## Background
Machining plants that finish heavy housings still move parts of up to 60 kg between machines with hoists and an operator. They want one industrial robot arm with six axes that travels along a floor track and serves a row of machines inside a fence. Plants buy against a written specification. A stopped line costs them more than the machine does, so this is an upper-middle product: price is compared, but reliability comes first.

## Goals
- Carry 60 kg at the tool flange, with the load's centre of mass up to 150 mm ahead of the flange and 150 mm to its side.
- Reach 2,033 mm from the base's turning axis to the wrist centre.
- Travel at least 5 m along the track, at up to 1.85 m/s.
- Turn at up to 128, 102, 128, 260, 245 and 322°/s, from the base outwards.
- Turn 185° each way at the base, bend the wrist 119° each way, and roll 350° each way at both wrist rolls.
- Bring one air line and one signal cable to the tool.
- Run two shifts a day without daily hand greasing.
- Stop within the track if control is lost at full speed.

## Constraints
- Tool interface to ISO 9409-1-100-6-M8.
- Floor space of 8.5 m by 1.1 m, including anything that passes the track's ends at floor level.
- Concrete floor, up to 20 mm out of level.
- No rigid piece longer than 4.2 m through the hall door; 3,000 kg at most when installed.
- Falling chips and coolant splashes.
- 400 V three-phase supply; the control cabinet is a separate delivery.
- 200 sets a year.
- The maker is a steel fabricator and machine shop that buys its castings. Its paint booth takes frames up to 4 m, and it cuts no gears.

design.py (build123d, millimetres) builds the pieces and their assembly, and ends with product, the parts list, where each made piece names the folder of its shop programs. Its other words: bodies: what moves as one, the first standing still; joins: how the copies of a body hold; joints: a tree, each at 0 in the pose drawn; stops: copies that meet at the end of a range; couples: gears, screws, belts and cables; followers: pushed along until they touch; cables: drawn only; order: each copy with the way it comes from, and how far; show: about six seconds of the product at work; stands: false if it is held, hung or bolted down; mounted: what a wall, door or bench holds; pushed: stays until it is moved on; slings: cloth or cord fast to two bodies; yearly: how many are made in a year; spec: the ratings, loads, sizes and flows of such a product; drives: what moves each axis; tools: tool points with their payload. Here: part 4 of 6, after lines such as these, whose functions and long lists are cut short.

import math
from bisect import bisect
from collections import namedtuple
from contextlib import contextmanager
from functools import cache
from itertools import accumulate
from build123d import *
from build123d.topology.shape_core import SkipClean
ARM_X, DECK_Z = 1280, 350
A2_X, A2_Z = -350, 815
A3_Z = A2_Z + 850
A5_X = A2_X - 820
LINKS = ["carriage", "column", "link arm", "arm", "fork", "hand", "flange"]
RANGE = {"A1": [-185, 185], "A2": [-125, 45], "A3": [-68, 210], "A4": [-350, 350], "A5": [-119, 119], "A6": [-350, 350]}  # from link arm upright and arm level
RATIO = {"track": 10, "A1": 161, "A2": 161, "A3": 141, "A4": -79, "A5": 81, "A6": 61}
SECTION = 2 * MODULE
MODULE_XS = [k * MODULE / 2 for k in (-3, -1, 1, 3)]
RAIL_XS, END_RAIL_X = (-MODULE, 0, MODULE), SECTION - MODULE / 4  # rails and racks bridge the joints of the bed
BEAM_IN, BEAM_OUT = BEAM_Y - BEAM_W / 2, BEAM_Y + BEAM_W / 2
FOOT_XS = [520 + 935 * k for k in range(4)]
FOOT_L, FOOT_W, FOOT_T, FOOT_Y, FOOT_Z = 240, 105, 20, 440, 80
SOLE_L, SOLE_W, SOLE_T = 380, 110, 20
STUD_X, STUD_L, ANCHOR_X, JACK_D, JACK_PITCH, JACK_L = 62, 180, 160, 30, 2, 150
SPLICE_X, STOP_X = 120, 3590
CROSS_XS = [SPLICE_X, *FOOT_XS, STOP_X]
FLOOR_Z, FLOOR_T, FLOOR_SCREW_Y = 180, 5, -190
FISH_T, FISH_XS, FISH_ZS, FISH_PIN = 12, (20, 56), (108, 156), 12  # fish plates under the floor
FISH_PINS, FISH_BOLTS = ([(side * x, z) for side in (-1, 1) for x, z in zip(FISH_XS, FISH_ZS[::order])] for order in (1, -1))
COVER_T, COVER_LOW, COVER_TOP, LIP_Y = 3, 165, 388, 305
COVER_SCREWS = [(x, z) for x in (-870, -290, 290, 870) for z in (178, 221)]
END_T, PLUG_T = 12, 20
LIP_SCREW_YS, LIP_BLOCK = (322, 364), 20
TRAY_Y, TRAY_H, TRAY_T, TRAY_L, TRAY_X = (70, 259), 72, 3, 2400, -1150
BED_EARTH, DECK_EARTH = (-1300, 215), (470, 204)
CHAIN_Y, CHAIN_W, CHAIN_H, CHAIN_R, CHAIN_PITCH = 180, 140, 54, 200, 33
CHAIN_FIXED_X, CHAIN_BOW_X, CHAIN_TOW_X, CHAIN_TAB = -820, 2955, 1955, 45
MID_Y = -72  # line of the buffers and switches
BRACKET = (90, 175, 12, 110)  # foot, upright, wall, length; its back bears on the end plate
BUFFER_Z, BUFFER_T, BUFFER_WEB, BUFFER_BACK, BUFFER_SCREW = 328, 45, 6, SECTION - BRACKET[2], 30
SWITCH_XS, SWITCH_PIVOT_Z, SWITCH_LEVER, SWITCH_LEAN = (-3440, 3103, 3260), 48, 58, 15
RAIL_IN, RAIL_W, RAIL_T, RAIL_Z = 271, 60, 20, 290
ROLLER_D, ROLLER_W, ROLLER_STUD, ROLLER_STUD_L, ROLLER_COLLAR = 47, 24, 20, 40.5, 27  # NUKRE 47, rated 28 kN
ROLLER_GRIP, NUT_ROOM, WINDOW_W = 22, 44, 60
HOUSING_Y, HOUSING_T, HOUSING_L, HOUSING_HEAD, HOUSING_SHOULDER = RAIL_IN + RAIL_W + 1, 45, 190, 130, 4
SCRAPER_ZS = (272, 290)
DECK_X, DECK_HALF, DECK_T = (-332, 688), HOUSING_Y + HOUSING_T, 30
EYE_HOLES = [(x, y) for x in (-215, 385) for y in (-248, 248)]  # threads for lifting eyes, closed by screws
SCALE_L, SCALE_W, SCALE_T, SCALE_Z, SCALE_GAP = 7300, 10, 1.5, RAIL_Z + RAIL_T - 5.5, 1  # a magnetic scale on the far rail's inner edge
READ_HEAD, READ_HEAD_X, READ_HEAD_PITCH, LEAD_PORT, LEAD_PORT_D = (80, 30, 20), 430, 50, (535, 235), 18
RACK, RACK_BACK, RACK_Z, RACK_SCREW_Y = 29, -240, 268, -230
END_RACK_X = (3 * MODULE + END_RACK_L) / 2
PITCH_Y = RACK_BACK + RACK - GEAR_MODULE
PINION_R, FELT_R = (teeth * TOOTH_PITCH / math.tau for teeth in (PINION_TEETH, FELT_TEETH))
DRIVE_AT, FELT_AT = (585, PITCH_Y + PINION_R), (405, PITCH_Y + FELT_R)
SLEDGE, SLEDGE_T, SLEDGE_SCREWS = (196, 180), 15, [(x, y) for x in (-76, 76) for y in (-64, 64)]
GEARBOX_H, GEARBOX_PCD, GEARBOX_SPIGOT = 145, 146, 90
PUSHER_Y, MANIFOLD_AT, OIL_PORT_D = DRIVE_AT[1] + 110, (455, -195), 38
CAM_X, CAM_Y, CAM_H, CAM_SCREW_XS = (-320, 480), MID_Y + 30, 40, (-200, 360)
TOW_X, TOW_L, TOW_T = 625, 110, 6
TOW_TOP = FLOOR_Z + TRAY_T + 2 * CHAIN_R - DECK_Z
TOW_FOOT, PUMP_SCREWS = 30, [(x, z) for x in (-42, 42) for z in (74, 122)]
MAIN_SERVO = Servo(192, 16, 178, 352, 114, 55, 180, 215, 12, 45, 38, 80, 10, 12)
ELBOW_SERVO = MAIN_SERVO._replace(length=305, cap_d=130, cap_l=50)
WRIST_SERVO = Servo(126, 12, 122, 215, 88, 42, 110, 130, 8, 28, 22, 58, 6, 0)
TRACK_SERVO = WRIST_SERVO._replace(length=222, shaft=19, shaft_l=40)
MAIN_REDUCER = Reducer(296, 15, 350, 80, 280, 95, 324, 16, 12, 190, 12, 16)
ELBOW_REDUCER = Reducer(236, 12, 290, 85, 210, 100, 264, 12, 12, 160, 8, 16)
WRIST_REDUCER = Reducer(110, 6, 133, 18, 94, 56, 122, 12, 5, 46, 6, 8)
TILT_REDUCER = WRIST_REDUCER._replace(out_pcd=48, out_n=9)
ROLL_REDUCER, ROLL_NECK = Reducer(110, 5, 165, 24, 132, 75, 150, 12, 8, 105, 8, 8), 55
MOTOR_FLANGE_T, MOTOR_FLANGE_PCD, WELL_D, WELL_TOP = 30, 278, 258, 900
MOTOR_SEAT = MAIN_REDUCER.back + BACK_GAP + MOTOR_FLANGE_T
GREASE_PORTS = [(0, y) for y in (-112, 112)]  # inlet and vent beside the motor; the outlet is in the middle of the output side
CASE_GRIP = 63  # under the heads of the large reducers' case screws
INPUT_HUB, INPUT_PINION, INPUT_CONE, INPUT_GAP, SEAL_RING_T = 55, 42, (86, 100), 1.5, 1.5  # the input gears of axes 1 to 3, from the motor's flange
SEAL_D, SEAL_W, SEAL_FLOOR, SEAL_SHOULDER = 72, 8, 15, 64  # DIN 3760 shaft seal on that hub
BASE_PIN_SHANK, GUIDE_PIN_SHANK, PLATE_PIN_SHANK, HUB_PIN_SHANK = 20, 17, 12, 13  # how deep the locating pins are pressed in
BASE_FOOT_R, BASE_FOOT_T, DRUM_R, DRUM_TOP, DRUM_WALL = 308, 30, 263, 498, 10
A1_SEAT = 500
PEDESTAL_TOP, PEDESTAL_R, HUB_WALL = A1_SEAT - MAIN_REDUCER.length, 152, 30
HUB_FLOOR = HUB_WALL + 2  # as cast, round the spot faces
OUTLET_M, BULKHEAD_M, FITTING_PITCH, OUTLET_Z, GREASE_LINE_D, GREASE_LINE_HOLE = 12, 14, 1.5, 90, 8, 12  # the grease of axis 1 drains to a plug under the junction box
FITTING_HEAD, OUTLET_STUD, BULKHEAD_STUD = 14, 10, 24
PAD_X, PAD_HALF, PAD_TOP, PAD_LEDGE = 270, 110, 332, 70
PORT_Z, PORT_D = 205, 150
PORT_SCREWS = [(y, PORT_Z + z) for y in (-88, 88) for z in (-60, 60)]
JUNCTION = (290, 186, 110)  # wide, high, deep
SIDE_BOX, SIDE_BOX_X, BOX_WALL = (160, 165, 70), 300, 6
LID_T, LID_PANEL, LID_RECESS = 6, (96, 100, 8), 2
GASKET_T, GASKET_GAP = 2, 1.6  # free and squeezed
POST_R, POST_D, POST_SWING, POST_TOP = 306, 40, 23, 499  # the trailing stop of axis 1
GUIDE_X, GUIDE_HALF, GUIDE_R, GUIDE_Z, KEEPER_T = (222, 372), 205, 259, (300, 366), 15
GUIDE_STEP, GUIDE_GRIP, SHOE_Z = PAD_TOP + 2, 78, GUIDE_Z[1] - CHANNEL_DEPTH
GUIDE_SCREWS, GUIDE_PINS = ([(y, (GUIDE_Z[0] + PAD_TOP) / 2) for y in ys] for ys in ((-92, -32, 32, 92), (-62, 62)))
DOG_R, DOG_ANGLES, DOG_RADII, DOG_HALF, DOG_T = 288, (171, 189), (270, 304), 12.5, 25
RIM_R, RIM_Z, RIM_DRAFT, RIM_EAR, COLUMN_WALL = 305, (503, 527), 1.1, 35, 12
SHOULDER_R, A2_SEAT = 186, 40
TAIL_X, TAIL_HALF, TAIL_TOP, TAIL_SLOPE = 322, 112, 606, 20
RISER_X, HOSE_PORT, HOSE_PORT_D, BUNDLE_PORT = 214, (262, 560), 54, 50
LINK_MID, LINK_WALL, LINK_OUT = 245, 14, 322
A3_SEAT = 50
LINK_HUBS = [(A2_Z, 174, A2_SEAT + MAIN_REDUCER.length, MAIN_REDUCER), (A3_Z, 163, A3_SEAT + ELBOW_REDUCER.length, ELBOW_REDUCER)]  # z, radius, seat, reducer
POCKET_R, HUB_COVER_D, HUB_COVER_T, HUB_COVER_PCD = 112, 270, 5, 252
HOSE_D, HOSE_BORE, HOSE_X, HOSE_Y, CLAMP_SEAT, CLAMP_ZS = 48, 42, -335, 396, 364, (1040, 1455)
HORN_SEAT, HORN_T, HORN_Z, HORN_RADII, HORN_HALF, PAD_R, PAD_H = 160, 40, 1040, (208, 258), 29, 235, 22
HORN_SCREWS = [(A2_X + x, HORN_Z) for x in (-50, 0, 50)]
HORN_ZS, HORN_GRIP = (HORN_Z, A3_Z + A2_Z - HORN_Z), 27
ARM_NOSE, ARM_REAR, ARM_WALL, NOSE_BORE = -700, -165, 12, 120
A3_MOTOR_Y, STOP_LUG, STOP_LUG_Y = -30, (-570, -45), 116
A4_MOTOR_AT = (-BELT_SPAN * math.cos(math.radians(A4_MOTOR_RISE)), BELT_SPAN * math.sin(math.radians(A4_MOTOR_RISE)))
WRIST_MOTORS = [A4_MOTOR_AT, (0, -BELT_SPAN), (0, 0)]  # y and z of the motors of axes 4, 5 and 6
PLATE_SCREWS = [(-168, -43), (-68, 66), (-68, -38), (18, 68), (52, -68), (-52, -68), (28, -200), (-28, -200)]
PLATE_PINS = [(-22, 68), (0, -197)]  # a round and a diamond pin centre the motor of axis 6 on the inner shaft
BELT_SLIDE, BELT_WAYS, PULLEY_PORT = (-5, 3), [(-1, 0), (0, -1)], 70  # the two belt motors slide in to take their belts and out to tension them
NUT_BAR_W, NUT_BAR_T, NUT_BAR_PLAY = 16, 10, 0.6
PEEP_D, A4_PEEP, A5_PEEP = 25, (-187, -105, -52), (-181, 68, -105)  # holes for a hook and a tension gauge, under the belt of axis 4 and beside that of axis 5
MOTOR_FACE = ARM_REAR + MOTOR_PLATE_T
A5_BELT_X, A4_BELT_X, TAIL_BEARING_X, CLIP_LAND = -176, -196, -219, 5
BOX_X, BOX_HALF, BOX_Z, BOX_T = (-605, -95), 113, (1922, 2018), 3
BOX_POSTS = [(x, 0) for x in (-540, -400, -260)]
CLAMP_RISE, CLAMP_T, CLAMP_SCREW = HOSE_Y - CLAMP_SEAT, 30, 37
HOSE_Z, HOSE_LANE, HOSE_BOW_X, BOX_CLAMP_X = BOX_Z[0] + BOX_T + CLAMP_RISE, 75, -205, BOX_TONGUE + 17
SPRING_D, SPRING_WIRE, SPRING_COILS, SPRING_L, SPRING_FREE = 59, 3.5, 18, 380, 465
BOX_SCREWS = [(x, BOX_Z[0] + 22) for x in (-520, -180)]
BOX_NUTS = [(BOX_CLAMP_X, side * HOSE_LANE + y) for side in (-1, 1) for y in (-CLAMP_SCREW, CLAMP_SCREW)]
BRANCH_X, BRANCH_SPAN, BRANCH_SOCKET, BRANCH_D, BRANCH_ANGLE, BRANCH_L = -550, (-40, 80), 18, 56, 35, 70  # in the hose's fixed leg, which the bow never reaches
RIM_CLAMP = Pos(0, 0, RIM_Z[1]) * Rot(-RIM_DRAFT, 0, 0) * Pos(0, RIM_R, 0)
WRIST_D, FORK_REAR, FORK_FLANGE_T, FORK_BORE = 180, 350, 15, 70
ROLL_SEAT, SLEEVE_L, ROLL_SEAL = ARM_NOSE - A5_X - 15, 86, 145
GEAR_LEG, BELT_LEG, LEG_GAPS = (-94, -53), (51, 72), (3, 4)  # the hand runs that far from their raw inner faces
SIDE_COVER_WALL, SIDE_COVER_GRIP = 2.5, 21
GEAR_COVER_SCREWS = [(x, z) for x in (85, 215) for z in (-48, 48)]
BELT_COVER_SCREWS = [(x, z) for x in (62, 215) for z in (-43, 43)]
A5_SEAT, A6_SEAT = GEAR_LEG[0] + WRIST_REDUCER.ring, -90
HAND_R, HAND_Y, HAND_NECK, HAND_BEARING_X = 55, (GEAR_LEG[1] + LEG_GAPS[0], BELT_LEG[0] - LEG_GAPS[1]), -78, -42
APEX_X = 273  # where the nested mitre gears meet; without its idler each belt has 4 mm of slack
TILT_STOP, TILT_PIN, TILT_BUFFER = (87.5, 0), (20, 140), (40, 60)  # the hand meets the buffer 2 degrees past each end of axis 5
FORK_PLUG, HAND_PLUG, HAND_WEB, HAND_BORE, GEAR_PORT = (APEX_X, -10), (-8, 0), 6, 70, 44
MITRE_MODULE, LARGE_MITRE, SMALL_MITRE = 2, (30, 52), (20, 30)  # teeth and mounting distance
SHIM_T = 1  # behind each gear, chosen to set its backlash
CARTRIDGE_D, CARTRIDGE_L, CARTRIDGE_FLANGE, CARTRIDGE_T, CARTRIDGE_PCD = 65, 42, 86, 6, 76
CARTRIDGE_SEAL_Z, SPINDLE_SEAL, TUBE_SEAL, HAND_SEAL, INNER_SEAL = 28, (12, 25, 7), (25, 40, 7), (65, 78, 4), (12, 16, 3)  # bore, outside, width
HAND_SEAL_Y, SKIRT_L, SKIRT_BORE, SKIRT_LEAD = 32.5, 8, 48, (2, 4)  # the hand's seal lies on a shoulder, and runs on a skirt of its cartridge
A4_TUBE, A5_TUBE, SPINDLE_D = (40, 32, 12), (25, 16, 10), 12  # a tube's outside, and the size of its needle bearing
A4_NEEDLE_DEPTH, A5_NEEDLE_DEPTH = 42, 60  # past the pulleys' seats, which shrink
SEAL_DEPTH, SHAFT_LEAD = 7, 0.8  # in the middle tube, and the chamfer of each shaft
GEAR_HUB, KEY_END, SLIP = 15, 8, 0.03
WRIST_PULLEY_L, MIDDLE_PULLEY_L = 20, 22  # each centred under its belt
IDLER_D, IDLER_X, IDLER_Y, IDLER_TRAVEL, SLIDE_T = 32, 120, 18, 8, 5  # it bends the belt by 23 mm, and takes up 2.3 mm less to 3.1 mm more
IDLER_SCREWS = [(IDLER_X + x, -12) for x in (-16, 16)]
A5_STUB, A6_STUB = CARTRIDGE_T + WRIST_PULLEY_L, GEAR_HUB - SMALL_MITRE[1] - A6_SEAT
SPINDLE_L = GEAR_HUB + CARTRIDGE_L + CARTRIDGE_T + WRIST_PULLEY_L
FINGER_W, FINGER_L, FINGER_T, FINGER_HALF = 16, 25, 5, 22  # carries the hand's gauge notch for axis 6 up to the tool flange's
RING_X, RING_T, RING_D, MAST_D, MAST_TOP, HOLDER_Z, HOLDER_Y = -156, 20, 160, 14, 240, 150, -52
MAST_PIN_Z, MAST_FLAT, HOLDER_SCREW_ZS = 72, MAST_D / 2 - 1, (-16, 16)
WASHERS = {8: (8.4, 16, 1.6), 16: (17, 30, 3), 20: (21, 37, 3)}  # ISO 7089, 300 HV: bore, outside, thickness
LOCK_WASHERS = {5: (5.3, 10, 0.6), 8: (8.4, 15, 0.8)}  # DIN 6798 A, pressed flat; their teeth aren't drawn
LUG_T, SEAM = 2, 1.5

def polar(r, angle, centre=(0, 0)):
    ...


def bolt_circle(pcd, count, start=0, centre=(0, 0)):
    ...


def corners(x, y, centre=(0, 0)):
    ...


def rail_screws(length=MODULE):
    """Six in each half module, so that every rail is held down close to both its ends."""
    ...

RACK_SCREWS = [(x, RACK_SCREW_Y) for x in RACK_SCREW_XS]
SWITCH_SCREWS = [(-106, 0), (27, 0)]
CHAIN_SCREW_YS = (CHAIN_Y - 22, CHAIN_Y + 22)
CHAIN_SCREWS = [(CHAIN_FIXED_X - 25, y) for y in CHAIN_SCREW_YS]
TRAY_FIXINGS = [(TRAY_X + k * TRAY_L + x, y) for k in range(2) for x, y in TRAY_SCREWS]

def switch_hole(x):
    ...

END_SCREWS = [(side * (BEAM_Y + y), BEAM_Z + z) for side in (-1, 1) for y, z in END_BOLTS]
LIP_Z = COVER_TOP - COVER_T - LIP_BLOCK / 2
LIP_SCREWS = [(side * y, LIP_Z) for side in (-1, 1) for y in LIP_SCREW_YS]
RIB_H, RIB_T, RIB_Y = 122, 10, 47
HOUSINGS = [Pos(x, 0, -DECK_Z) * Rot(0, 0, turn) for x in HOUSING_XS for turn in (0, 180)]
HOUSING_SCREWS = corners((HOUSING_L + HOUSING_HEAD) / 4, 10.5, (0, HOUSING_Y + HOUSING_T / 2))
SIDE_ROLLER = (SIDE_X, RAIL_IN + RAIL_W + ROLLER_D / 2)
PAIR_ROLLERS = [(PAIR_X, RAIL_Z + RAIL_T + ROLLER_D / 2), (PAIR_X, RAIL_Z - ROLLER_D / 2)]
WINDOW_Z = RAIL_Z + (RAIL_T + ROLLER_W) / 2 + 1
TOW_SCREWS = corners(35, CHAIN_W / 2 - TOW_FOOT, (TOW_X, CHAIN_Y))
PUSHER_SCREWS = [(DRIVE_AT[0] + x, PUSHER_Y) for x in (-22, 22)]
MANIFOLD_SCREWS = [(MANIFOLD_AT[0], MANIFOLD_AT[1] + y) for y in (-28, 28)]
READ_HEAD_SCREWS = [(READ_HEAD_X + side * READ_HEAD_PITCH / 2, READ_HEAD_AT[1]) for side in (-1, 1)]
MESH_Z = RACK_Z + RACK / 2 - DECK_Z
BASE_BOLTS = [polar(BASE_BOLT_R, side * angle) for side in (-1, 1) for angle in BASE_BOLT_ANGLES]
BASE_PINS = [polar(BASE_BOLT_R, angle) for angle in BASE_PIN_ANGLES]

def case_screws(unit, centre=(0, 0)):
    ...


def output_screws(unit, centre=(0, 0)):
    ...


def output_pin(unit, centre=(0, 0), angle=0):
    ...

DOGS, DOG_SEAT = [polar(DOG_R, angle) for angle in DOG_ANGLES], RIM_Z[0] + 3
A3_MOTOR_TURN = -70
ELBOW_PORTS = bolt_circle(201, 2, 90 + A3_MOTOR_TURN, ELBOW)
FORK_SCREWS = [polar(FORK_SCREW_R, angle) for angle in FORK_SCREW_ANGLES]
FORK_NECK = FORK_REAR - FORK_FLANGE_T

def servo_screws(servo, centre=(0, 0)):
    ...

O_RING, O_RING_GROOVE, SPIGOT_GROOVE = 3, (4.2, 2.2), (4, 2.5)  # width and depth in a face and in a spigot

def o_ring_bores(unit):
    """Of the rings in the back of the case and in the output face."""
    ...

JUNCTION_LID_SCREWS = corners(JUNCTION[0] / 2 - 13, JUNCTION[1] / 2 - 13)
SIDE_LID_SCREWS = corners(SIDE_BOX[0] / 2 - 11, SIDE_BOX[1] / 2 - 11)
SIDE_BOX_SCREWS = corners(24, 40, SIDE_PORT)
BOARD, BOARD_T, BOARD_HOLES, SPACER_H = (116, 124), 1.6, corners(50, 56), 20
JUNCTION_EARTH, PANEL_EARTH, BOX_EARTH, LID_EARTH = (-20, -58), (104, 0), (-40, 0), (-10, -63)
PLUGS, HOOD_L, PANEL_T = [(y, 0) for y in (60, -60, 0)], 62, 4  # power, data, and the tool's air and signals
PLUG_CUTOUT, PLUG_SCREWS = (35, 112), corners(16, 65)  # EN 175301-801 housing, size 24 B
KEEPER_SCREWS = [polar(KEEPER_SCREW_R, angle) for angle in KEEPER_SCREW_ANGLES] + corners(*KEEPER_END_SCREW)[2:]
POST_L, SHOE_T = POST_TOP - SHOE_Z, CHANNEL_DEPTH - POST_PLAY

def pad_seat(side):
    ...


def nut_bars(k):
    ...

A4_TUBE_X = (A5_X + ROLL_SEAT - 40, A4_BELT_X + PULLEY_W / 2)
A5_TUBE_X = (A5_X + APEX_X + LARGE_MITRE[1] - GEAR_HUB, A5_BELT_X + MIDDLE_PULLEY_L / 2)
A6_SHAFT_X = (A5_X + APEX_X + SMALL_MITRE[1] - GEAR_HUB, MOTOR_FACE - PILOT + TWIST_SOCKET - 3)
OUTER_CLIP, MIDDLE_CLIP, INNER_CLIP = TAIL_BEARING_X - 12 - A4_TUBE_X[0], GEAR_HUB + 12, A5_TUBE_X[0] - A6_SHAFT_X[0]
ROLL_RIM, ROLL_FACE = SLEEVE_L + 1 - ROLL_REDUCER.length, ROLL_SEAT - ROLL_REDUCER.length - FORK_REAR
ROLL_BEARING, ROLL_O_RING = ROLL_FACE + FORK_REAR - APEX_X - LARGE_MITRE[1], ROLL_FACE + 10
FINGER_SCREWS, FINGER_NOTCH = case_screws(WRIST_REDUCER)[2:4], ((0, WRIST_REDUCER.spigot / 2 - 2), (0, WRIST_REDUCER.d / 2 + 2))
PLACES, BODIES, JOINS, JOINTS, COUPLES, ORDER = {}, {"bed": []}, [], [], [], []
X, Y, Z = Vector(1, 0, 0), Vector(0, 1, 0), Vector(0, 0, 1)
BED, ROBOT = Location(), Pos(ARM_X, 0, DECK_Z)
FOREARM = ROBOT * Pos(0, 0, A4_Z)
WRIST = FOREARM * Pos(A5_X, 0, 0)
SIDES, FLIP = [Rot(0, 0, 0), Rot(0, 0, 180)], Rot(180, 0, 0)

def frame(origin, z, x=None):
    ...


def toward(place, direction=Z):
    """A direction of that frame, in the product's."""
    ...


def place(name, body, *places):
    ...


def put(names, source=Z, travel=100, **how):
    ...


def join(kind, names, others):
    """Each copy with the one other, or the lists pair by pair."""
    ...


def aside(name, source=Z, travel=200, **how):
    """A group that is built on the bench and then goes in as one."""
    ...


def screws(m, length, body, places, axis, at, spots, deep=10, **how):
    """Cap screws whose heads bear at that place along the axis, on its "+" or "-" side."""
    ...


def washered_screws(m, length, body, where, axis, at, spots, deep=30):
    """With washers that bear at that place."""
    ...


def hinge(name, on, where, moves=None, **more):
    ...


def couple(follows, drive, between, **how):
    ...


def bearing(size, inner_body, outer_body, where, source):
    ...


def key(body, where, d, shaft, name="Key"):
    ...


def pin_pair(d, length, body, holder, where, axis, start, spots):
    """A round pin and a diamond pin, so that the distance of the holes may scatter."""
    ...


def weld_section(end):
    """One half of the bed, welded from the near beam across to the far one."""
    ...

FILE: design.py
def assemble_bed():
    feet = [Pos(x, y, 0) for at in FOOT_XS for x, y in corners(at, FOOT_Y)]
    studs = [foot * Pos(x, 0, 0) for foot in feet for x in (-STUD_X, STUD_X)]
    put(place("Sole plate", "bed", *feet))
    put(place("Floor anchor", "bed", *[foot * Pos(x, 0, 0) for foot in feet for x in (-ANCHOR_X, ANCHOR_X)]))
    put(place("Foot stud", "bed", *[stud * Pos(0, 0, STUD_L + 2) for stud in studs]))
    put(place("Nut M16", "bed", *[stud * Pos(0, 0, SOLE_T) for stud in studs]), Z, STUD_L)
    for end, name in ((-1, "front section"), (1, "rear section")):
        with aside(name):
            weld_section(end)
            put(place("Levelling screw", "bed", *[foot * Pos(0, 0, SOLE_T + JACK_L) for foot in feet if foot.position.X * end > 0]))
    put(place("Washer M16", "bed", *[stud * Pos(0, 0, FOOT_Z + FOOT_T) for stud in studs]))
    put(place("Nut M16", "bed", *[stud * Pos(0, 0, FOOT_Z + FOOT_T + WASHERS[16][2]) for stud in studs]))
    for turn in SIDES:
        fish = put(place("Fish plate", "bed", turn * Pos(0, BEAM_IN - FISH_T, 0)), toward(turn, -Y))
        join("press", put(place("Dowel 12x24", "bed", *[turn * frame((x, BEAM_IN - FISH_T - 2, z), Y) for x, z in FISH_PINS]), toward(turn, -Y), 40), fish)
        screws(8, 20, "bed", [turn], "-y", BEAM_IN - FISH_T, FISH_BOLTS)
    for x in RAIL_XS:
        put(place("Rail", "bed", *[Pos(x, 0, RAIL_Z) * turn for turn in SIDES]))
        put(place("Rack", "bed", Pos(x, PITCH_Y, RACK_Z + RACK / 2)))
    put(place("End rail", "bed", *[Pos(x, 0, RAIL_Z) * turn for x in (-END_RAIL_X, END_RAIL_X) for turn in SIDES]))
    put(place("End rack", "bed", *[Pos(0, PITCH_Y, RACK_Z + RACK / 2) * Rot(0, turn, 0) * Pos(END_RACK_X, 0, 0) for turn in (0, 180)]))
    for x in MODULE_XS:
        screws(12, 25, "bed", [Pos(x, 0, RAIL_Z) * turn for turn in SIDES], "+z", 7, rail_screws())
        put(place("Rack guard", "bed", Pos(x, 0, RACK_Z + RACK)))
        screws(8, 45, "bed", [Pos(x, 0, RACK_Z + RACK)], "+z", 3, RACK_SCREWS)
    far_rails = [f"{name}-{k + 1}" for name in ("Rail", "End rail") for k in range(0, len(PLACES[name]), 2)]
    join("glue", far_rails, put(place("Magnetic scale", "bed", Pos(0, RAIL_IN, SCALE_Z)), -Y))
    floor = Pos(0, 0, FLOOR_Z)
    put(place("Front floor", "bed", floor), -X, SECTION)
    put(place("Rear floor", "bed", floor), X, SECTION)
    screws(6, 16, "bed", [floor], "+z", 0, [(end * x, FLOOR_SCREW_Y) for end in (-1, 1) for x in CROSS_XS])
    put(place("Grommet", "bed", *[floor * Pos(*switch_hole(x)) for x in SWITCH_XS]))
    put(place("Splice plate", "bed", floor * Pos(0, MID_Y, 0)))
    screws(12, 30, "bed", [floor], "+z", 12, corners(SPLICE_X, BUFFER_SCREW, (0, MID_Y)))
    put(place("Feed tray", "bed", floor))
    put(place("Chain tray", "bed", floor))
    screws(5, 8, "bed", [floor], "+z", TRAY_T, TRAY_FIXINGS)


def assemble_end_stops():
    floor = Pos(0, 0, FLOOR_Z)
    for k, x in enumerate(SWITCH_XS, 1):
        switch = floor * Pos(x, MID_Y, 0)
        pivot, end = switch * Pos(0, 0, SWITCH_PIVOT_Z), math.copysign(1, x)
        put(place("Limit switch", "bed", switch) + place("Switch lever", f"switch {k}", pivot * Rot(0, end * SWITCH_LEAN, 0)))
        screws(5, 10, "bed", [switch], "+z", 5, SWITCH_SCREWS)
        hinge(f"switch {k}", "bed", pivot * frame((0, 0, 0), Y * end), range=[0, 45])
    for end, turn in zip((-1, 1), SIDES):
        bracket = floor * Pos(end * (BUFFER_BACK + BRACKET[2]), MID_Y, 0) * turn
        pad = bracket * Pos(BRACKET[2], 0, BUFFER_Z - FLOOR_Z)
        with aside("rear bracket" if end > 0 else "front bracket"):
            angle = put(place("Buffer bracket", "bed", bracket))
            join("weld", put(place("Bracket rib", "bed", *[bracket * Pos(0, y, 0) for y in (-RIB_Y, RIB_Y)])), angle)
        screws(12, 30, "bed", [floor], "+z", BRACKET[2], [(end * STOP_X, MID_Y + y) for y in (-BUFFER_SCREW, BUFFER_SCREW)])
        put(place("Buffer", "bed", pad))
        screws(8, 16, "bed", [pad], "+x", BUFFER_WEB, [(-BUFFER_SCREW, 0), (BUFFER_SCREW, 0)])


MOTORS = {}


def motor(axis, kind, body, where, turns_with=None):
    """A servo motor, whose rotor turns on a hinge of its own."""
    rotor_body = f"{axis} rotor"
    stator, rotor = place(f"{kind} motor stator", body, where), place(f"{kind} motor rotor", rotor_body, where)
    put(stator + rotor + place(f"{kind} motor brake", body, where) + place(f"{kind} motor resolver", body, where), toward(where, -Z), 400)
    hinge(rotor_body, turns_with or body, where)
    MOTORS[axis] = {"by": stator + rotor, "at": where, "body": body}


def roller_unit(n, housing):
    put(place("Roller housing", "carriage", housing))
    seats = [frame((x, HOUSING_Y, z), Y) for x, z in PAIR_ROLLERS] + [Pos(*SIDE_ROLLER, WINDOW_Z)]
    for k, where in enumerate(seats, 3 * n + 1):
        where = housing * where
        ring = place("Track roller", f"roller {k}", where)
        put(place("Roller stud", "carriage", where) + ring, toward(where, -Z))
        put(place("Washer M20", "carriage", where * Pos(0, 0, ROLLER_GRIP)), toward(where), 30)
        put(place("Roller nut", "carriage", where * Pos(0, 0, ROLLER_GRIP + WASHERS[20][2])), toward(where), 30)
        hinge(f"roller {k}", "carriage", where * Pos(0, 0, -1 - ROLLER_W / 2))
        couple(f"roller {k}", "track", ring + [f"Rail-{2 * len(RAIL_XS) - (where.position.Y > 0)}"], friction=True)
    end = math.copysign(1, (housing.position.X - ARM_X) * toward(housing, X).X)
    put(place("Felt wiper", "carriage", housing * Pos(end * (HOUSING_L / 2 + 3), 0, 0)), toward(housing, X * end))
    put(place("Scraper", "carriage", housing * Pos(end * (HOUSING_L / 2 + 7), 0, 0)), toward(housing, X * end))
    screws(5, 16, "carriage", [housing], "+x" if end > 0 else "-x", end * (HOUSING_L / 2 + 8), [(HOUSING_Y + HOUSING_T / 2, z) for z in SCRAPER_ZS])


def assemble_carriage():
    with aside("carriage", X, SECTION - ARM_X - DECK_X[0] + 40):  # built on the bench, and rolled on from the rear end
        plate = put(place("Carriage plate", "carriage", ROBOT))
        pin_pair(16, 50, "carriage", plate, ROBOT, "z", -BASE_PIN_SHANK, BASE_PINS)
        put(place("Switch cam", "carriage", ROBOT * Pos(0, CAM_Y, -DECK_T)), -Z)
        screws(8, 35, "carriage", [ROBOT], "+z", -10, [(x, CAM_Y) for x in CAM_SCREW_XS])
        put(place("Read head", "carriage", ROBOT * Pos(0, 0, -DECK_T)), -Z)
        screws(5, 30, "carriage", [ROBOT], "-z", -DECK_T - READ_HEAD[2], READ_HEAD_SCREWS)
        join("press", put(place("Lead sleeve", "carriage", ROBOT * Pos(*LEAD_PORT) * FLIP)), plate)
        for n, housing in enumerate(ROBOT * housing for housing in HOUSINGS):
            with aside(f"roller unit {n + 1}", toward(housing, Y)):
                roller_unit(n, housing)
            screws(12, 45, "carriage", [housing], "+z", DECK_Z, HOUSING_SCREWS)
    screws(12, 25, "carriage", [ROBOT], "+z", 0, EYE_HOLES)
    felt = ROBOT * Pos(*FELT_AT, 0) * Rot(0, 0, -90)
    put(place("Felt axle", "carriage", felt) + place("Felt pinion", "felt pinion", felt * Pos(0, 0, MESH_Z)), path=[[0, 12, 0], [0, 0, -20], [400, 0, 0]])
    screws(8, 40, "carriage", [felt], "+z", 0, [(0, 0)])
    hinge("felt pinion", "carriage", felt * Pos(0, 0, MESH_Z))
    sledge = ROBOT * Pos(*DRIVE_AT, 0)
    gearbox, mesh = (sledge * Pos(0, 0, z) * Rot(0, 0, -90) for z in (SLEDGE_T, MESH_Z))
    top, washer = sledge * Pos(0, 0, SLEDGE_T + GEARBOX_H) * FLIP, mesh * Pos(0, 0, (1 - RACK) / 2)
    with aside("track drive", path=[[0, 7, 0], [0, 0, 150]]):
        put(place("Drive sledge", "carriage", sledge))
        put(place("Gearbox case", "carriage", gearbox) + place("Gearbox output", "pinion", gearbox) + place("Gearbox input", "track rotor", top), Z, 120)
        screws(8, 25, "carriage", [gearbox], "+z", 12, bolt_circle(GEARBOX_PCD, 4))
        join("press", put(place("Pinion", "pinion", mesh), -Z), ["Gearbox output-1"])
        put(place("Pinion washer", "pinion", washer), -Z)
        screws(12, 25, "pinion", [washer], "-z", -6, [(0, 0)])
    screws(12, 35, "carriage", [sledge], "+z", SLEDGE_T, SLEDGE_SCREWS)
    put(place("Pusher", "carriage", ROBOT * Pos(DRIVE_AT[0], PUSHER_Y, 0)))
    screws(8, 35, "carriage", [ROBOT], "+z", 20, PUSHER_SCREWS)
    screws(8, 35, "carriage", [sledge], "+y", SLEDGE[1] / 2 + 35, [(0, 9)])
    motor("track", "Track", "carriage", top)
    screws(8, 25, "carriage", [top], "-z", -TRACK_SERVO.plate, servo_screws(TRACK_SERVO))
    hinge("pinion", "carriage", mesh)
    couple("pinion", "track", ["Pinion-1", "Rack-3"], ratio=-math.degrees(1 / PINION_R))
    couple("felt pinion", "track", ["Felt pinion-1", "Rack-3"], ratio=-math.degrees(1 / FELT_R))
    couple("track rotor", "pinion", ["Gearbox input-1", "Gearbox output-1"], ratio=-RATIO["track"], unit=True)
    legs = [ROBOT * Pos(TOW_X, CHAIN_Y, 0) * turn * Pos(0, -CHAIN_W / 2, 0) for turn in SIDES]
    with aside("tow bracket"):
        tow = put(place("Tow plate", "carriage", ROBOT * Pos(0, 0, TOW_TOP)))
        join("weld", put(place("Tow leg", "carriage", *legs), -Z), tow)
    screws(8, 20, "carriage", [ROBOT], "+z", TOW_T, TOW_SCREWS)
    put(place("Oil pump", "carriage", legs[0]) + place("Oil tank", "carriage", legs[0]))
    screws(6, 12, "carriage", legs[:1], "-y", -6, PUMP_SCREWS)
    put(place("Oil manifold", "carriage", ROBOT * Pos(*MANIFOLD_AT, 0)))
    screws(8, 45, "carriage", [ROBOT], "+z", 30, MANIFOLD_SCREWS)


def reducer(axis, kind, bodies, where, source, turn=0, flange=None):
    """Case, output and input on their three bodies. With a motor's flange, the input goes in later, on that motor."""
    case, output = place(f"{kind} reducer case", bodies[0], where), place(f"{kind} reducer output", bodies[1], where)
    gear = place(f"{kind} reducer input", bodies[2], flange or where * Rot(0, 0, turn))
    put(case + output + ([] if flange else gear), source, 120)
    on, moves = sorted(bodies[:2], key=LINKS.index)
    hinge(axis, on, where, moves, range=RANGE[axis])
    couple(bodies[2], axis, gear + output, ratio=RATIO[axis] * (1 if on == bodies[0] else -1), unit=True)
    return gear


REDUCER_SEATS = {"A1": ROBOT * frame((0, 0, A1_SEAT), -Z), "A2": ROBOT * frame((A2_X, A2_SEAT, A2_Z), Y, -X), "A3": ROBOT * frame((A2_X, A3_SEAT, A3_Z), Y, -X)}


def large_reducer(axis, kind, unit, housing, link, flange):
    """With its O-rings and its case screws."""
    where, (back, front) = REDUCER_SEATS[axis], o_ring_bores(unit)
    out, depth = toward(where), O_RING_GROOVE[1] / 2
    put(place(f"O-ring {back}", housing, where * Pos(0, 0, depth - unit.back)), out)
    gear = reducer(axis, kind, (housing, link, f"{axis} rotor"), where, out, flange=flange)
    screws(12, 90 if unit is ELBOW_REDUCER else 80, housing, [where], "+z", CASE_GRIP, case_screws(unit))
    put(place(f"O-ring {front}", link, where * Pos(0, 0, unit.length - depth)), out)
    return gear


def hub_dowel(axis, unit, link, casting):
    """Pressed into the bare casting, with the anvil inside its hub. It clocks the reducer's output, which slips on to it."""
    where = REDUCER_SEATS[axis]
    join("press", put(place("Dowel 10x24", link, where * Pos(*output_pin(unit)[0], unit.length + HUB_PIN_SHANK) * FLIP), toward(where, -Z), 30), casting)


def geared_motor(axis, kind, body, flange, gear):
    """The input gear is screwed on over the key at the bench, so that only its plain hub passes the seal."""
    with aside(f"{axis} motor", toward(flange, -Z), 400):
        motor(axis, kind, body, flange)
        put(gear, toward(flange))
        put(place("Sealing ring", f"{axis} rotor", flange * Pos(0, 0, INPUT_CONE[1])), toward(flange))
        screws(MAIN_SERVO.thread, 45, f"{axis} rotor", [flange], "+z", INPUT_CONE[1] + SEAL_RING_T, [(0, 0)], 70)


def main_gear(axis, link):
    where = REDUCER_SEATS[axis]
    flange = where * Pos(0, 0, -MOTOR_SEAT)
    with aside(f"{axis} motor flange", toward(where)):
        disc = put(place("Motor flange", "column", flange))
        join("press", put(place("Motor seal", "column", flange * Pos(0, 0, SEAL_FLOOR - SEAL_W)), toward(where, -Z)), disc)
        put(place("Grease plug", "column", *[flange * Pos(*spot) * FLIP for spot in GREASE_PORTS]), toward(where, -Z), 20)
    screws(6, 30, "column", [flange], "+z", 22, bolt_circle(MOTOR_FLANGE_PCD, 2))
    return flange, large_reducer(axis, "Main", MAIN_REDUCER, "column", link, flange)


OUTLET, BULKHEAD = ROBOT * frame((0, 0, PEDESTAL_TOP - HUB_FLOOR), -Z), ROBOT * frame((PAD_X, 0, OUTLET_Z), X)
BONDS = []
SIDE_BOXES = {side: ROBOT * frame((SIDE_BOX_X, side * (JUNCTION[0] / 2 + GASKET_GAP), PORT_Z), Y * side) for side in (-1, 1)}


def earth_point(lug, m, length, body, where):
    """With a screw and a lock washer of its own, on metal that is masked from the paint."""
    put(place(lug, body, where), toward(where), 20)
    put(place(f"Lock washer M{m}", body, where * Pos(0, 0, LUG_T)), toward(where), 20)
    screws(m, length, body, [where], "+z", LUG_T + LOCK_WASHERS[m][2], [(0, 0)])


def bond(where):
    earth_point("Bonding lug", 5, 8, "carriage", where)
    BONDS.append(where)


def assemble_base_and_column():
    junction = ROBOT * Pos(PAD_X, 0, PORT_Z)
    with aside("base and column", Z, 300):
        column = put(place("Column", "column", ROBOT))
        put(place("Stop dog", "column", ROBOT * Pos(0, 0, DOG_SEAT)), -Z)
        washered_screws(16, 45, "column", ROBOT, "-z", DOG_SEAT - DOG_T, DOGS)
        join("press", put(place("Bundle sleeve", "column", ROBOT * Pos(RISER_X, 0, RIM_Z[0])), -Z), column)
        join("press", put(place("Hose sleeve", "column", ROBOT * frame((HOSE_PORT[0], TAIL_HALF, HOSE_PORT[1]), -Y)), Y, 30), column)
        gears = [main_gear("A1", "carriage"), main_gear("A2", "link arm")]
        with aside("base", -Z, 150):
            hub_dowel("A1", MAIN_REDUCER, "carriage", put(place("Base", "carriage", ROBOT)))
        screws(16, 55, "carriage", [ROBOT], "-z", PEDESTAL_TOP - HUB_WALL, output_screws(MAIN_REDUCER))
        put(place("Outlet fitting", "carriage", OUTLET), -Z, 400)
        put(place("Bulkhead fitting", "carriage", BULKHEAD), X, 60)
        put(place("Grease plug", "carriage", BULKHEAD * Pos(0, 0, FITTING_HEAD)), X, 20)
        with aside("junction box", X, 20):
            box = put(place("Junction box", "carriage", junction))
            join("press", put(place("Bundle sleeve", "carriage", junction * frame((0, 0, 0), X)), -X), box)
            bond(junction * frame((10, *JUNCTION_EARTH), X))
        screws(8, 20, "carriage", [ROBOT], "+x", PAD_X + 10, PORT_SCREWS, JUNCTION[2] + 20)
        assemble_trailing_stop()
    for side in (-1, 1):
        screws(20, 55, "carriage", [ROBOT], "+z", BASE_FOOT_T - 2, [spot for spot in BASE_BOLTS if spot[1] * side > 0], path=[[0, 0, 70], [0, 200 * side, 0]])
    for axis, (flange, gear) in zip(("A1", "A2"), gears):
        geared_motor(axis, "Main", "column", flange, gear)
        screws(12, 30, "column", [flange], "-z", -MAIN_SERVO.plate, servo_screws(MAIN_SERVO))
    for (side, box), content in zip(SIDE_BOXES.items(), ("Resolver board", "Terminal strip")):
        floor, rim, out = box * Pos(0, 0, BOX_WALL + 2), box * Pos(0, 0, SIDE_BOX[2]), Y * side
        put(place("Port gasket", "carriage", box * Pos(0, 0, -GASKET_GAP)), out)
        put(place("Side box", "carriage", box), out)
        screws(6, 20, "carriage", [floor], "+z", 0, SIDE_BOX_SCREWS)
        bond(floor * Pos(*BOX_EARTH))
        put(place("Board spacer", "carriage", *[floor * Pos(*spot) for spot in BOARD_HOLES]), out)
        put(place(content, "carriage", floor * Pos(0, 0, SPACER_H)), out)
        screws(3, 6, "carriage", [floor], "+z", SPACER_H + BOARD_T, BOARD_HOLES)
        put(place("Lid gasket", "carriage", rim), out)
        with aside(f"{content.lower()} lid", out):
            put(place("Side box lid", "carriage", rim * Pos(0, 0, GASKET_GAP)))
            bond(rim * Pos(*LID_EARTH, GASKET_GAP) * FLIP)
        screws(5, 16, "carriage", [rim], "+z", GASKET_GAP + LID_T, SIDE_LID_SCREWS)
    lid = junction * Pos(JUNCTION[2] + GASKET_GAP, 0, 0)
    put(place("Panel gasket", "carriage", junction * frame((JUNCTION[2], 0, 0), X)), X, 20)
    with aside("connector plate", X, 20):
        put(place("Connector plate", "carriage", lid))
        bond(lid * frame((0, *PANEL_EARTH), -X, -Z))
    screws(6, 16, "carriage", [lid], "+x", PANEL_T, JUNCTION_LID_SCREWS)
    plugs = [lid * Pos(PANEL_T, y, z) for y, z in PLUGS]
    put(place("Connector", "carriage", *plugs), X, 30)
    screws(4, 10, "carriage", plugs, "+x", 5, PLUG_SCREWS)


def assemble_trailing_stop():
    post = ROBOT * Rot(0, 0, -POST_SWING) * Pos(POST_R, 0, SHOE_Z)
    pin_pair(16, 40, "carriage", ["Base-1"], ROBOT, "x", PAD_X - GUIDE_PIN_SHANK, GUIDE_PINS)
    with aside("trailing stop", X, 100):
        put(place("Stop guide", "carriage", ROBOT))
        pin = put(place("Stop post", "trailing stop", post))
        put(place("Stop keeper", "carriage", ROBOT * Pos(0, 0, GUIDE_Z[1])), Z, 200)
        screws(12, 35, "carriage", [ROBOT], "+z", GUIDE_Z[1] + KEEPER_T, KEEPER_SCREWS)
        join("press", put(place("Stop sleeve", "trailing stop", post * Pos(0, 0, POST_L))), pin)
    screws(16, 100, "carriage", [ROBOT], "+x", PAD_X + GUIDE_GRIP, GUIDE_SCREWS)
    hinge("trailing stop", "carriage", ROBOT * Pos(0, 0, SHOE_Z), range=[0, 2 * POST_SWING])


def assemble_link_arm():
    with aside("link arm", Y):
        casting = put(place("Link arm", "link arm", ROBOT))
        for axis, (*_, unit) in zip(("A2", "A3"), LINK_HUBS):
            hub_dowel(axis, unit, "link arm", casting)
        for name, horn in (("Buffer horn", ROBOT), ("Elbow horn", ROBOT * Pos(A2_X, 0, A3_Z) * Rot(0, 180, 0) * Pos(-A2_X, 0, -A2_Z))):
            put(place(name, "link arm", horn), -Y)
            screws(12, 50, "link arm", [horn], "-y", HORN_SEAT - HORN_GRIP, HORN_SCREWS)
            for pad in (horn * pad_seat(side) for side in (-1, 1)):
                put(place("Stop pad", "link arm", pad), toward(pad), 15)
        clamps = [ROBOT * frame((HOSE_X, CLAMP_SEAT, z), Y, Z) for z in CLAMP_ZS]
        put(place("Hose clamp", "link arm", *clamps), Y)
        screws(6, 30, "link arm", clamps, "+z", 18, [(0, -CLAMP_SCREW), (0, CLAMP_SCREW)])
    flange = ROBOT * frame((A2_X, A3_MOTOR_Y, A3_Z), Y) * Rot(0, 0, -A3_MOTOR_TURN)
    for z, _, face, unit in LINK_HUBS:
        if unit is ELBOW_REDUCER:
            with aside("arm", -Y):
                arm = put(place("Arm", "arm", FOREARM))
                join("press", put(place("Motor seal", "arm", flange * Pos(0, 0, SEAL_FLOOR - SEAL_W)), -Y), arm)
                put(place("Grease plug", "arm", *[FOREARM * frame((x, A3_MOTOR_Y, rise), -Y) for x, rise in ELBOW_PORTS]), -Y, 20)
                gear = large_reducer("A3", "Elbow", unit, "arm", "link arm", flange)
        washered_screws(16, 60, "link arm", ROBOT, "+y", face + HUB_WALL, output_screws(unit, (A2_X, z)))
        put(place("Outlet plug", "link arm", ROBOT * frame((A2_X, face + HUB_FLOOR, z), Y)), Y, 20)
        cover = ROBOT * frame((A2_X, LINK_OUT - HUB_COVER_T, z), Y)
        put(place("Hub cover", "link arm", cover), Y)
        screws(5, 12, "link arm", [cover], "+z", HUB_COVER_T, bolt_circle(HUB_COVER_PCD, 4, 45))
    geared_motor("A3", "Elbow", "arm", flange, gear)
    screws(12, 35, "arm", [flange], "-z", -ELBOW_SERVO.plate, servo_screws(ELBOW_SERVO))


def on_axis_4(x):
    """Looks toward the wrist; keys lie toward +y."""
    return FOREARM * frame((x, 0, 0), -X)


def arm_belt(x, motor_at):
    put(place("Arm belt", "arm", FOREARM * frame((x, 0, 0), -X, Vector(0, *motor_at))), X)


def clip(d, body, where, holder, source):
    join("snap", put(place(f"Retaining ring {d}", body, where), source, 60), holder)


def assemble_roll_reducer():
    roll = on_axis_4(A5_X + ROLL_SEAT)
    output = roll * Pos(0, 0, ROLL_REDUCER.length)
    sleeve = put(place("Wrist sleeve", "arm", roll), -X)
    reducer("A4", "Roll", ("arm", "fork", "outer shaft"), roll, -X, turn=180)
    screws(8, 55, "arm", [roll], "+z", ROLL_REDUCER.ring, case_screws(ROLL_REDUCER))
    join("press", put(place("Roll seal", "arm", roll * Pos(0, 0, SLEEVE_L - 13)), -X), sleeve)
    with aside("roll flange", -X):
        flange = put(place("Roll flange", "fork", output))
        join("press", put(place("Tube seal", "fork", output * Pos(0, 0, ROLL_FACE)), -X), flange)
    screws(8, 30, "fork", [output], "+z", ROLL_FACE - 12, output_screws(ROLL_REDUCER))

def assemble_shafts():
    front, rear = A4_TUBE_X
    with aside("outer shaft", X, 650):
        outer = put(place("Outer shaft", "outer shaft", on_axis_4(rear) * SIDES[1]))
        join("press", put(place("Needle bearing 25", "outer shaft", on_axis_4(rear - A4_NEEDLE_DEPTH + A4_TUBE[2])), X), outer)
        clip(40, "outer shaft", on_axis_4(front + OUTER_CLIP), outer, X)
        rings = bearing(6908, "outer shaft", "arm", on_axis_4(TAIL_BEARING_X), X)
        join("press", rings[0] + rings[1], outer + ["Arm-1"])
        for x in (front + KEY_END, rear - KEY_END):
            key("outer shaft", on_axis_4(x) * SIDES[1], A4_TUBE[0], outer)
    clip(62, "arm", on_axis_4(TAIL_BEARING_X) * FLIP, ["Arm-1"], X)
    join("press", put(place("Outer pulley", "outer shaft", on_axis_4(A4_BELT_X) * SIDES[1]), X), outer)
    arm_belt(A4_BELT_X, A4_MOTOR_AT)
    front, rear = A5_TUBE_X
    with aside("middle shaft", X, 750):
        middle = put(place("Middle shaft", "middle shaft", on_axis_4(rear)))
        join("press", put(place("Needle bearing 12", "middle shaft", on_axis_4(rear - A5_NEEDLE_DEPTH + A5_TUBE[2])), X), middle)
        join("press", put(place("Inner seal", "middle shaft", on_axis_4(front + SEAL_DEPTH)), -X), middle)
        key("middle shaft", on_axis_4(rear - KEY_END), A5_TUBE[0], middle)
        join("press", put(place("Middle pulley", "middle shaft", on_axis_4(A5_BELT_X)), X), middle)
    clip(25, "middle shaft", on_axis_4(front + MIDDLE_CLIP) * FLIP, middle, -X)
    rings = bearing(6005, "middle shaft", "fork", on_axis_4(front + MIDDLE_CLIP), -X)
    join("press", rings[0] + rings[1], middle + ["Roll flange-1"])
    clip(47, "fork", on_axis_4(front + GEAR_HUB), ["Roll flange-1"], -X)
    with aside("inner shaft", X, 800):
        inner = put(place("Inner shaft", "A6 rotor", on_axis_4(A6_SHAFT_X[1])))
        key("A6 rotor", on_axis_4(A6_SHAFT_X[1] - KEY_END), SPINDLE_D, inner, "Long key")
    clip(12, "A6 rotor", on_axis_4(front) * FLIP, inner, -X)
    rings = bearing(6901, "A6 rotor", "middle shaft", on_axis_4(front), -X)
    key("middle shaft", on_axis_4(front + KEY_END), A5_TUBE[0], middle)
    apex = on_axis_4(A5_X + APEX_X) * FLIP
    hollow = join("press", put(place("Hollow mitre gear", "middle shaft", apex), -X), middle)  # each shaft is backed up through the open belt room
    join("press", rings[0] + rings[1], inner + hollow)
    put(place("Shim", "A6 rotor", apex * Pos(0, 0, SMALL_MITRE[1])), -X)
    key("A6 rotor", on_axis_4(A6_SHAFT_X[0] + KEY_END), SPINDLE_D, inner)
    join("press", put(place("Small mitre gear", "A6 rotor", apex), -X), inner)
    hinge("outer shaft", "arm", on_axis_4(TAIL_BEARING_X))
    hinge("middle shaft", "fork", on_axis_4(A5_TUBE_X[0]))
    arm_belt(A5_BELT_X, WRIST_MOTORS[1])


def assemble_wrist_motors():
    pin_pair(8, 24, "arm", ["Arm-1"], FOREARM, "x", ARM_REAR - PLATE_PIN_SHANK, PLATE_PINS)
    with aside("motor plate", X):
        put(place("Motor plate", "arm", FOREARM * Pos(ARM_REAR, 0, 0)))
        put(place("Nut bar", "arm", *[FOREARM * frame((ARM_REAR + NUT_BAR_PLAY, *spot), X, Vector(0, *BELT_WAYS[k])) for k in range(2) for spot in nut_bars(k)]), -X)
    screws(8, 25, "arm", [FOREARM], "+x", ARM_REAR + 11, PLATE_SCREWS)
    flanges = [FOREARM * frame((MOTOR_FACE, *spot), -X, plug) for spot, plug in zip(WRIST_MOTORS, (-Z, Y, Y))]
    for k, (axis, name, x, shaft) in enumerate((("A4", "Long motor pulley", A4_BELT_X, "Outer"), ("A5", "Short motor pulley", A5_BELT_X, "Middle"))):
        with aside(f"{axis} motor", path=[[0, *(BELT_SLIDE[0] * step for step in BELT_WAYS[k])], [200, 0, 0]]):
            motor(axis, "Wrist", "arm", flanges[k])
            wheel = join("press", put(place(name, f"{axis} rotor", flanges[k] * Pos(0, 0, MOTOR_FACE - x) * FLIP), -X), MOTORS[axis]["by"][1:])
        couple(f"{axis} rotor", f"{shaft.lower()} shaft", wheel + [f"{shaft} pulley-1"], belt=f"Arm belt-{k + 1}")
    motor("A6", "Twist", "arm", flanges[2], "fork")
    screws(8, 30, "arm", flanges, "-z", -WRIST_SERVO.plate, servo_screws(WRIST_SERVO))
    for cap in (frame(A4_PEEP, Z), frame(A5_PEEP, -Y)):
        join("press", put(place("Sealing cap", "arm", FOREARM * cap), toward(cap, -Z), 30), ["Arm-1"])


def cross_spindle(body, x, side, gear):
    """A cartridge with its spindle, mitre gear and pulley, in that leg of the fork. The driving pulleys have their flange outboard, those on axis 5 inboard."""
    apex, turn = WRIST * frame((x, 0, 0), Y * side), 180 / gear[0]
    mouth = apex * Pos(0, 0, gear[1])
    shaft, out, end = mouth * Rot(0, 0, turn), Y * side, CARTRIDGE_L + CARTRIDGE_T
    with aside(body, out):
        cartridge = put(place("Cartridge" if x else "Hand cartridge", "fork", mouth))
        put(place("O-ring 60", "fork", mouth * Pos(0, 0, CARTRIDGE_SEAL_Z)), -out)
        join("press", put(place("Spindle seal", "fork", mouth * Pos(0, 0, CARTRIDGE_SEAL_Z)), out), cartridge)
        rings = [bearing(6201, body, "fork", mouth * Pos(0, 0, z), source) for z, source in ((SHIM_T, -out), (end - 10, out))]
        spindle = put(place("Spindle", body, shaft * Pos(0, 0, -GEAR_HUB)), out)
        put(place("Shim", body, mouth), -out)
        for (inner, outer), z in zip(rings, (KEY_END, SPINDLE_L - KEY_END)):
            join("press", inner + outer, spindle + cartridge)
            key(body, shaft * Pos(0, 0, z - GEAR_HUB), SPINDLE_D, spindle)
        mitre = join("press", put(place("Large mitre gear" if gear is LARGE_MITRE else "Small mitre gear", body, apex * Rot(0, 0, turn)), -out), spindle)
        wheel = join("press", put(place("Wrist pulley", body, shaft * Pos(0, 0, end + WRIST_PULLEY_L / 2) * (SIDES[0] if x else FLIP)), out), spindle)
    screws(5, 16, "fork", [mouth], "+z", end, bolt_circle(CARTRIDGE_PCD, 4))
    hinge(body, "fork" if x else "hand", mouth)
    return mitre, wheel


def oil_plugs(body, spot, height):
    """A filler above the gear room and a drain below it."""
    for side in (-1, 1):
        put(place("Oil plug", body, WRIST * frame((*spot, side * height), Z * side)), Z * side, 20)


def assemble_wrist():
    # The gear rooms of fork and hand are half filled with ISO VG 150 oil; the reducers' faces go together with flange sealant.
    unit, belt_out = WRIST_REDUCER, CARTRIDGE_T + WRIST_PULLEY_L / 2
    tilt, twist = WRIST * frame((0, GEAR_LEG[0], 0), Y), WRIST * frame((A6_SEAT, 0, 0), -X)
    put(place("O-ring 65", "fork", on_axis_4(A5_X + FORK_REAR + ROLL_FACE - ROLL_O_RING)), -X)
    with aside("fork", -X):
        fork = put(place("Fork", "fork", WRIST))
        buffer = put(place("Tilt buffer", "fork", WRIST * frame((TILT_STOP[0], -TILT_BUFFER[1] / 2, 0), Y)), -X, 200)
        pin = join("press", put(place("Dowel 20x140", "fork", WRIST * frame((TILT_STOP[0], BELT_LEG[1] - 2, 0), -Y)), Y, 160), fork)
        join("press", buffer, pin)
        oil_plugs("fork", FORK_PLUG, 60)
    screws(8, 30, "fork", [WRIST], "-x", FORK_NECK, FORK_SCREWS)
    with aside("hand", -X):
        hand = put(place("Hand", "hand", WRIST))
        join("press", put(place("Hand seal", "hand", WRIST * frame((0, HAND_SEAL_Y, 0), Y)), Y), hand)
        join("press", bearing(6813, "fork", "hand", WRIST * frame((0, HAND_Y[1] - 10, 0), Y), Y)[1], hand)
        oil_plugs("hand", HAND_PLUG, HAND_R - 1)
    stub = reducer("A5", "Tilt", ("fork", "hand", "A5 input"), tilt, -Y)
    screws(5, 30, "fork", [tilt], "-z", 0, case_screws(unit))
    washered_screws(8, 20, "hand", tilt, "+z", unit.length + HAND_WEB, output_screws(TILT_REDUCER), 110)
    key("A5 input", tilt * Pos(0, 0, KEY_END - A5_STUB), SPINDLE_D, stub)
    tilt_wheel = join("press", put(place("Wrist pulley", "A5 input", tilt * Pos(0, 0, -belt_out)), -Y), stub)
    hinge("A5 input", "fork", tilt)
    with aside("twist reducer", -X):  # its bearing and gear are pressed on at the bench, and pass through the hand's bore
        apex = WRIST * frame((0, 0, 0), -X)
        stub = reducer("A6", "Twist", ("hand", "flange", "A6 input"), twist, -X)
        inner, outer = bearing(6005, "A6 input", "hand", apex * Pos(0, 0, -HAND_BEARING_X), X)
        join("press", inner + outer, stub + hand)
        put(place("Shim", "A6 input", apex * Pos(0, 0, SMALL_MITRE[1])), X)
        key("A6 input", twist * Pos(0, 0, KEY_END - A6_STUB), SPINDLE_D, stub)
        last = join("press", put(place("Small mitre gear", "A6 input", apex), X), stub)
    upright = twist * SIDES[1]
    screws(5, 30, "hand", [upright], "+z", unit.ring, [spot for spot in case_screws(unit) if spot not in FINGER_SCREWS])
    put(place("Gauge finger", "hand", upright * Pos(0, 0, unit.ring)), -X)
    screws(5, 35, "hand", [upright], "+z", unit.ring + FINGER_T, FINGER_SCREWS)
    hinge("A6 input", "hand", twist)
    mitre, tilt_drive = cross_spindle("A5 spindle", APEX_X, -1, LARGE_MITRE)
    couple("A5 spindle", "A5 input", tilt_drive + tilt_wheel, belt="Wrist belt-1")
    couple("middle shaft", "A5 spindle", ["Hollow mitre gear-1"] + mitre, ratio=1)
    mitre, hand_wheel = cross_spindle("hand spindle", 0, 1, SMALL_MITRE)
    couple("hand spindle", "A6 input", mitre + last, ratio=-1)
    mitre, wheel = cross_spindle("A6 spindle", APEX_X, 1, SMALL_MITRE)
    couple("A6 spindle", "hand spindle", wheel + hand_wheel, belt="Wrist belt-2")
    couple("A6 rotor", "A6 spindle", ["Small mitre gear-1"] + mitre, ratio=1)
    for axis, pulleys, name, y, side, spots in (("A5", tilt_drive, "Gear side cover", GEAR_LEG[0], -1, GEAR_COVER_SCREWS), ("A6", wheel, "Belt side cover", BELT_LEG[1], 1, BELT_COVER_SCREWS)):
        face = WRIST * frame((0, y, 0), Y * side)
        axle, idler = face * Pos(IDLER_X, IDLER_Y, 0), f"{axis} idler"
        with aside(idler, Y * side, 40):  # it stands back in its slots until the belt is on
            put(place("Idler slide", "fork", face))
            unit_parts = put(place("Idler axle", "fork", axle * Pos(0, 0, SLIDE_T)) + place("Idler wheel", idler, axle * Pos(0, 0, belt_out)), Y * side, 20)
        screws(5, 16, "fork", [face], "+z", SLIDE_T, IDLER_SCREWS)
        belt = put(place("Wrist belt", "fork", face * Pos(0, 0, belt_out)), Y * side, 30)
        hinge(idler, "fork", axle * Pos(0, 0, belt_out))
        couple(idler, f"{axis} spindle", unit_parts[1:] + pulleys, belt=belt[0])
        put(place(name, "fork", face), Y * side)
        screws(5, 30, "fork", [face], "+z", SIDE_COVER_GRIP, spots)
    flange = put(place("Tool flange", "flange", upright * Pos(0, 0, unit.length)), -X)
    screws(8, 20, "flange", [twist], "+z", unit.length + 8, output_screws(unit))
    collar = WRIST * Pos(RING_X, 0, 0)
    with aside("hose holder", -X):
        ring = join("clamp", put(place("Holder ring", "flange", collar)), flange)
        screws(6, 25, "flange", [collar], "+z", 12, [(0, RING_D / 2 + 6)])
        join("press", put(place("Mast", "flange", collar)), ring)
        join("press", put(place("Dowel 4x20", "flange", collar * frame((-RING_T / 2, 0, MAST_PIN_Z), X)), -X), ring)
        holder = put(place("Hose holder", "flange", collar * Pos(0, 0, HOLDER_Z)), Z, 140)
        put(place("Set screw M8", "flange", *[collar * frame((0, MAST_FLAT + 8, HOLDER_Z + z), Y) for z in HOLDER_SCREW_ZS]), Y)
        join("snap", put(place("Hose end", "flange", collar * Pos(0, HOLDER_Y, HOLDER_Z)), -X), holder)


EARTHS = {"bed": frame((BED_EARTH[0], BEAM_IN, BED_EARTH[1]), -Y), "carriage": ROBOT * Pos(*DECK_EARTH)}


def assemble_chain():
    for body, where in EARTHS.items():
        earth_point("Earth lug", 8, 12, body, where)
    put(place("Cable chain", "bed", Pos(0, CHAIN_Y, FLOOR_Z + TRAY_T)), in_place="threaded")  # drawn in flat under the carriage, then folded back
    screws(5, 16, "bed", [BED], "+z", FLOOR_Z + TRAY_T + 5, CHAIN_SCREWS)
    screws(5, 10, "carriage", [BED], "+z", DECK_Z + TOW_TOP + 5, [(CHAIN_TOW_X - 25, y) for y in CHAIN_SCREW_YS])


def assemble_retraction_box():
    with aside("box floor"):
        floor = put(place("Box floor", "arm", ROBOT))
        join("press", put(place("Clinch nut M6", "arm", *[ROBOT * frame((x, y, BOX_Z[0]), -Z) for x, y in BOX_NUTS]), -Z), floor)
        for side in (-1, 1):
            join("press", put(place("Clinch nut M5", "arm", *[ROBOT * frame((x, side * (BOX_HALF - 2 * BOX_T), z), -Y * side) for x, z in BOX_SCREWS]), -Y * side, 20), floor)
    screws(10, 20, "arm", [ROBOT], "+z", BOX_Z[0] + BOX_T, BOX_POSTS)  # button heads, over which the hose's bow passes as it pays out
    blocks = [ROBOT * Pos(BOX_CLAMP_X, y, BOX_Z[0] + BOX_T) for y in (HOSE_LANE, -HOSE_LANE)]
    spring = ROBOT * frame((BOX_CLAMP_X + CLAMP_T / 2, -HOSE_LANE, HOSE_Z), X)
    # Hose and spring seat slide 300 mm against the spring as the wrist pulls; here they keep to the arm
    with aside("retractor"):
        hose = put(place("Conduit", "arm", ROBOT * Pos(0, 0, HOSE_Z)))
        join("clamp", put(place("Spring seat", "arm", spring * Pos(0, 0, SPRING_L)), -X, 460), hose)
        put(place("Return spring", "arm", spring), -X, 440)
        put(place("Spring abutment", "arm", blocks[1]), -X)
        branch = join("clamp", put(place("Hose branch", "arm", ROBOT * Pos(BRANCH_X, HOSE_LANE, HOSE_Z)), -X), hose)
        stub = join("clamp", put(place("Conduit stub", "arm", ROBOT * frame((0, HOSE_LANE, HOSE_Z), X)), -X), branch)
        join("clamp", put(place("Hose clamp", "arm", blocks[0]), -X), stub)
    screws(6, 25, "arm", blocks, "+z", 18, [(0, -CLAMP_SCREW), (0, CLAMP_SCREW)])
    with aside("hood"):
        hood = put(place("Box hood", "arm", ROBOT))
        join("weld", put(place("Box end", "arm", ROBOT), X), hood)
    for axis, y in (("+y", BOX_HALF), ("-y", -BOX_HALF)):
        screws(5, 8, "arm", [ROBOT], axis, y, BOX_SCREWS)
    put(place("Hose clamp", "column", ROBOT * RIM_CLAMP), Y)
    screws(6, 30, "column", [ROBOT * RIM_CLAMP], "+z", 18, [(0, -CLAMP_SCREW), (0, CLAMP_SCREW)])


def assemble_covers():
    for turn in SIDES:
        for x in MODULE_XS:
            put(place("Side cover", "bed", turn * Pos(x, 0, 0)))
        screws(8, 12, "bed", [turn * Pos(x, 0, 0) for x in MODULE_XS], "+y", BEAM_OUT + COVER_T, COVER_SCREWS)
    for name, turn in zip(("Notched end plate", "End plate"), SIDES):
        end = turn * Pos(SECTION, 0, 0)
        with aside(name.lower(), toward(turn, X)):
            put(place(name, "bed", end))
            put(place("Lip block", "bed", *[end * Pos(-LIP_BLOCK / 2, side * sum(LIP_SCREW_YS) / 2, LIP_Z) for side in (-1, 1)]), toward(turn, -X))
            screws(8, 25, "bed", [end], "+x", END_T, LIP_SCREWS)
        washered_screws(16, 35, "bed", end, "+x", END_T, END_SCREWS)


STROKE = [BUFFER_T - BUFFER_BACK - ARM_X - DECK_X[0], BUFFER_BACK - BUFFER_T - ARM_X - DECK_X[1]]
JOINTS.append({"name": "track", "type": "slide", "on": "bed", "moves": "carriage", "at": [ARM_X, 0, RAIL_Z], "axis": [1, 0, 0], "range": STROKE})
assemble_bed()
assemble_carriage()
assemble_end_stops()
assemble_base_and_column()
assemble_link_arm()
assemble_roll_reducer()
assemble_shafts()
assemble_wrist_motors()
assemble_wrist()
assemble_retraction_box()
assemble_chain()
assemble_covers()


# ---- Cables, and the dress hose. A route is a list of (body, point, heading).

BUNDLE_R, LOOP_R, LOOP_TOP, LOOP_TURN = 20.9, 200, 385, 205
FEED_D, SIGNAL_D, TOOL_LINE_D, OIL_D, BOND_D = 26, 6, 8, 4, 4
FEED_R, TOOL_R = 28.5, 4.2  # round the bundle in the side port, and in its core
EARTH_GREEN = "#5a9e2f plastic"
SERVOS = {"track": TRACK_SERVO, "A1": MAIN_SERVO, "A2": MAIN_SERVO, "A3": ELBOW_SERVO, "A4": WRIST_SERVO, "A5": WRIST_SERVO, "A6": WRIST_SERVO}
POWER_D = {axis: {MAIN_SERVO: 12, WRIST_SERVO: 8}.get(servo, 10) for axis, servo in SERVOS.items()}


def route(body, *stations, where=ROBOT):
    return [(body, (where * Pos(*point)).position, toward(where, Vector(heading).normalized())) for point, heading in stations]


def strand(stations, angle, r):
    """The way of one lead in a bundle that doesn't twist."""
    side, last, out = Z, stations[0][2], []
    for body, point, heading in stations:
        side, last = side - (last + heading) * (side.dot(heading) / (1 + last.dot(heading))), heading
        u, v = polar(r, angle)
        out.append((body, point + side * u + heading.cross(side) * v, heading))
    return out


def cable(d, stations, finish="black rubber"):
    return {"d": d, "finish": finish, "through": [[body, [round(v, 1) for v in point], [round(v, 3) for v in heading]] for body, point, heading in stations]}
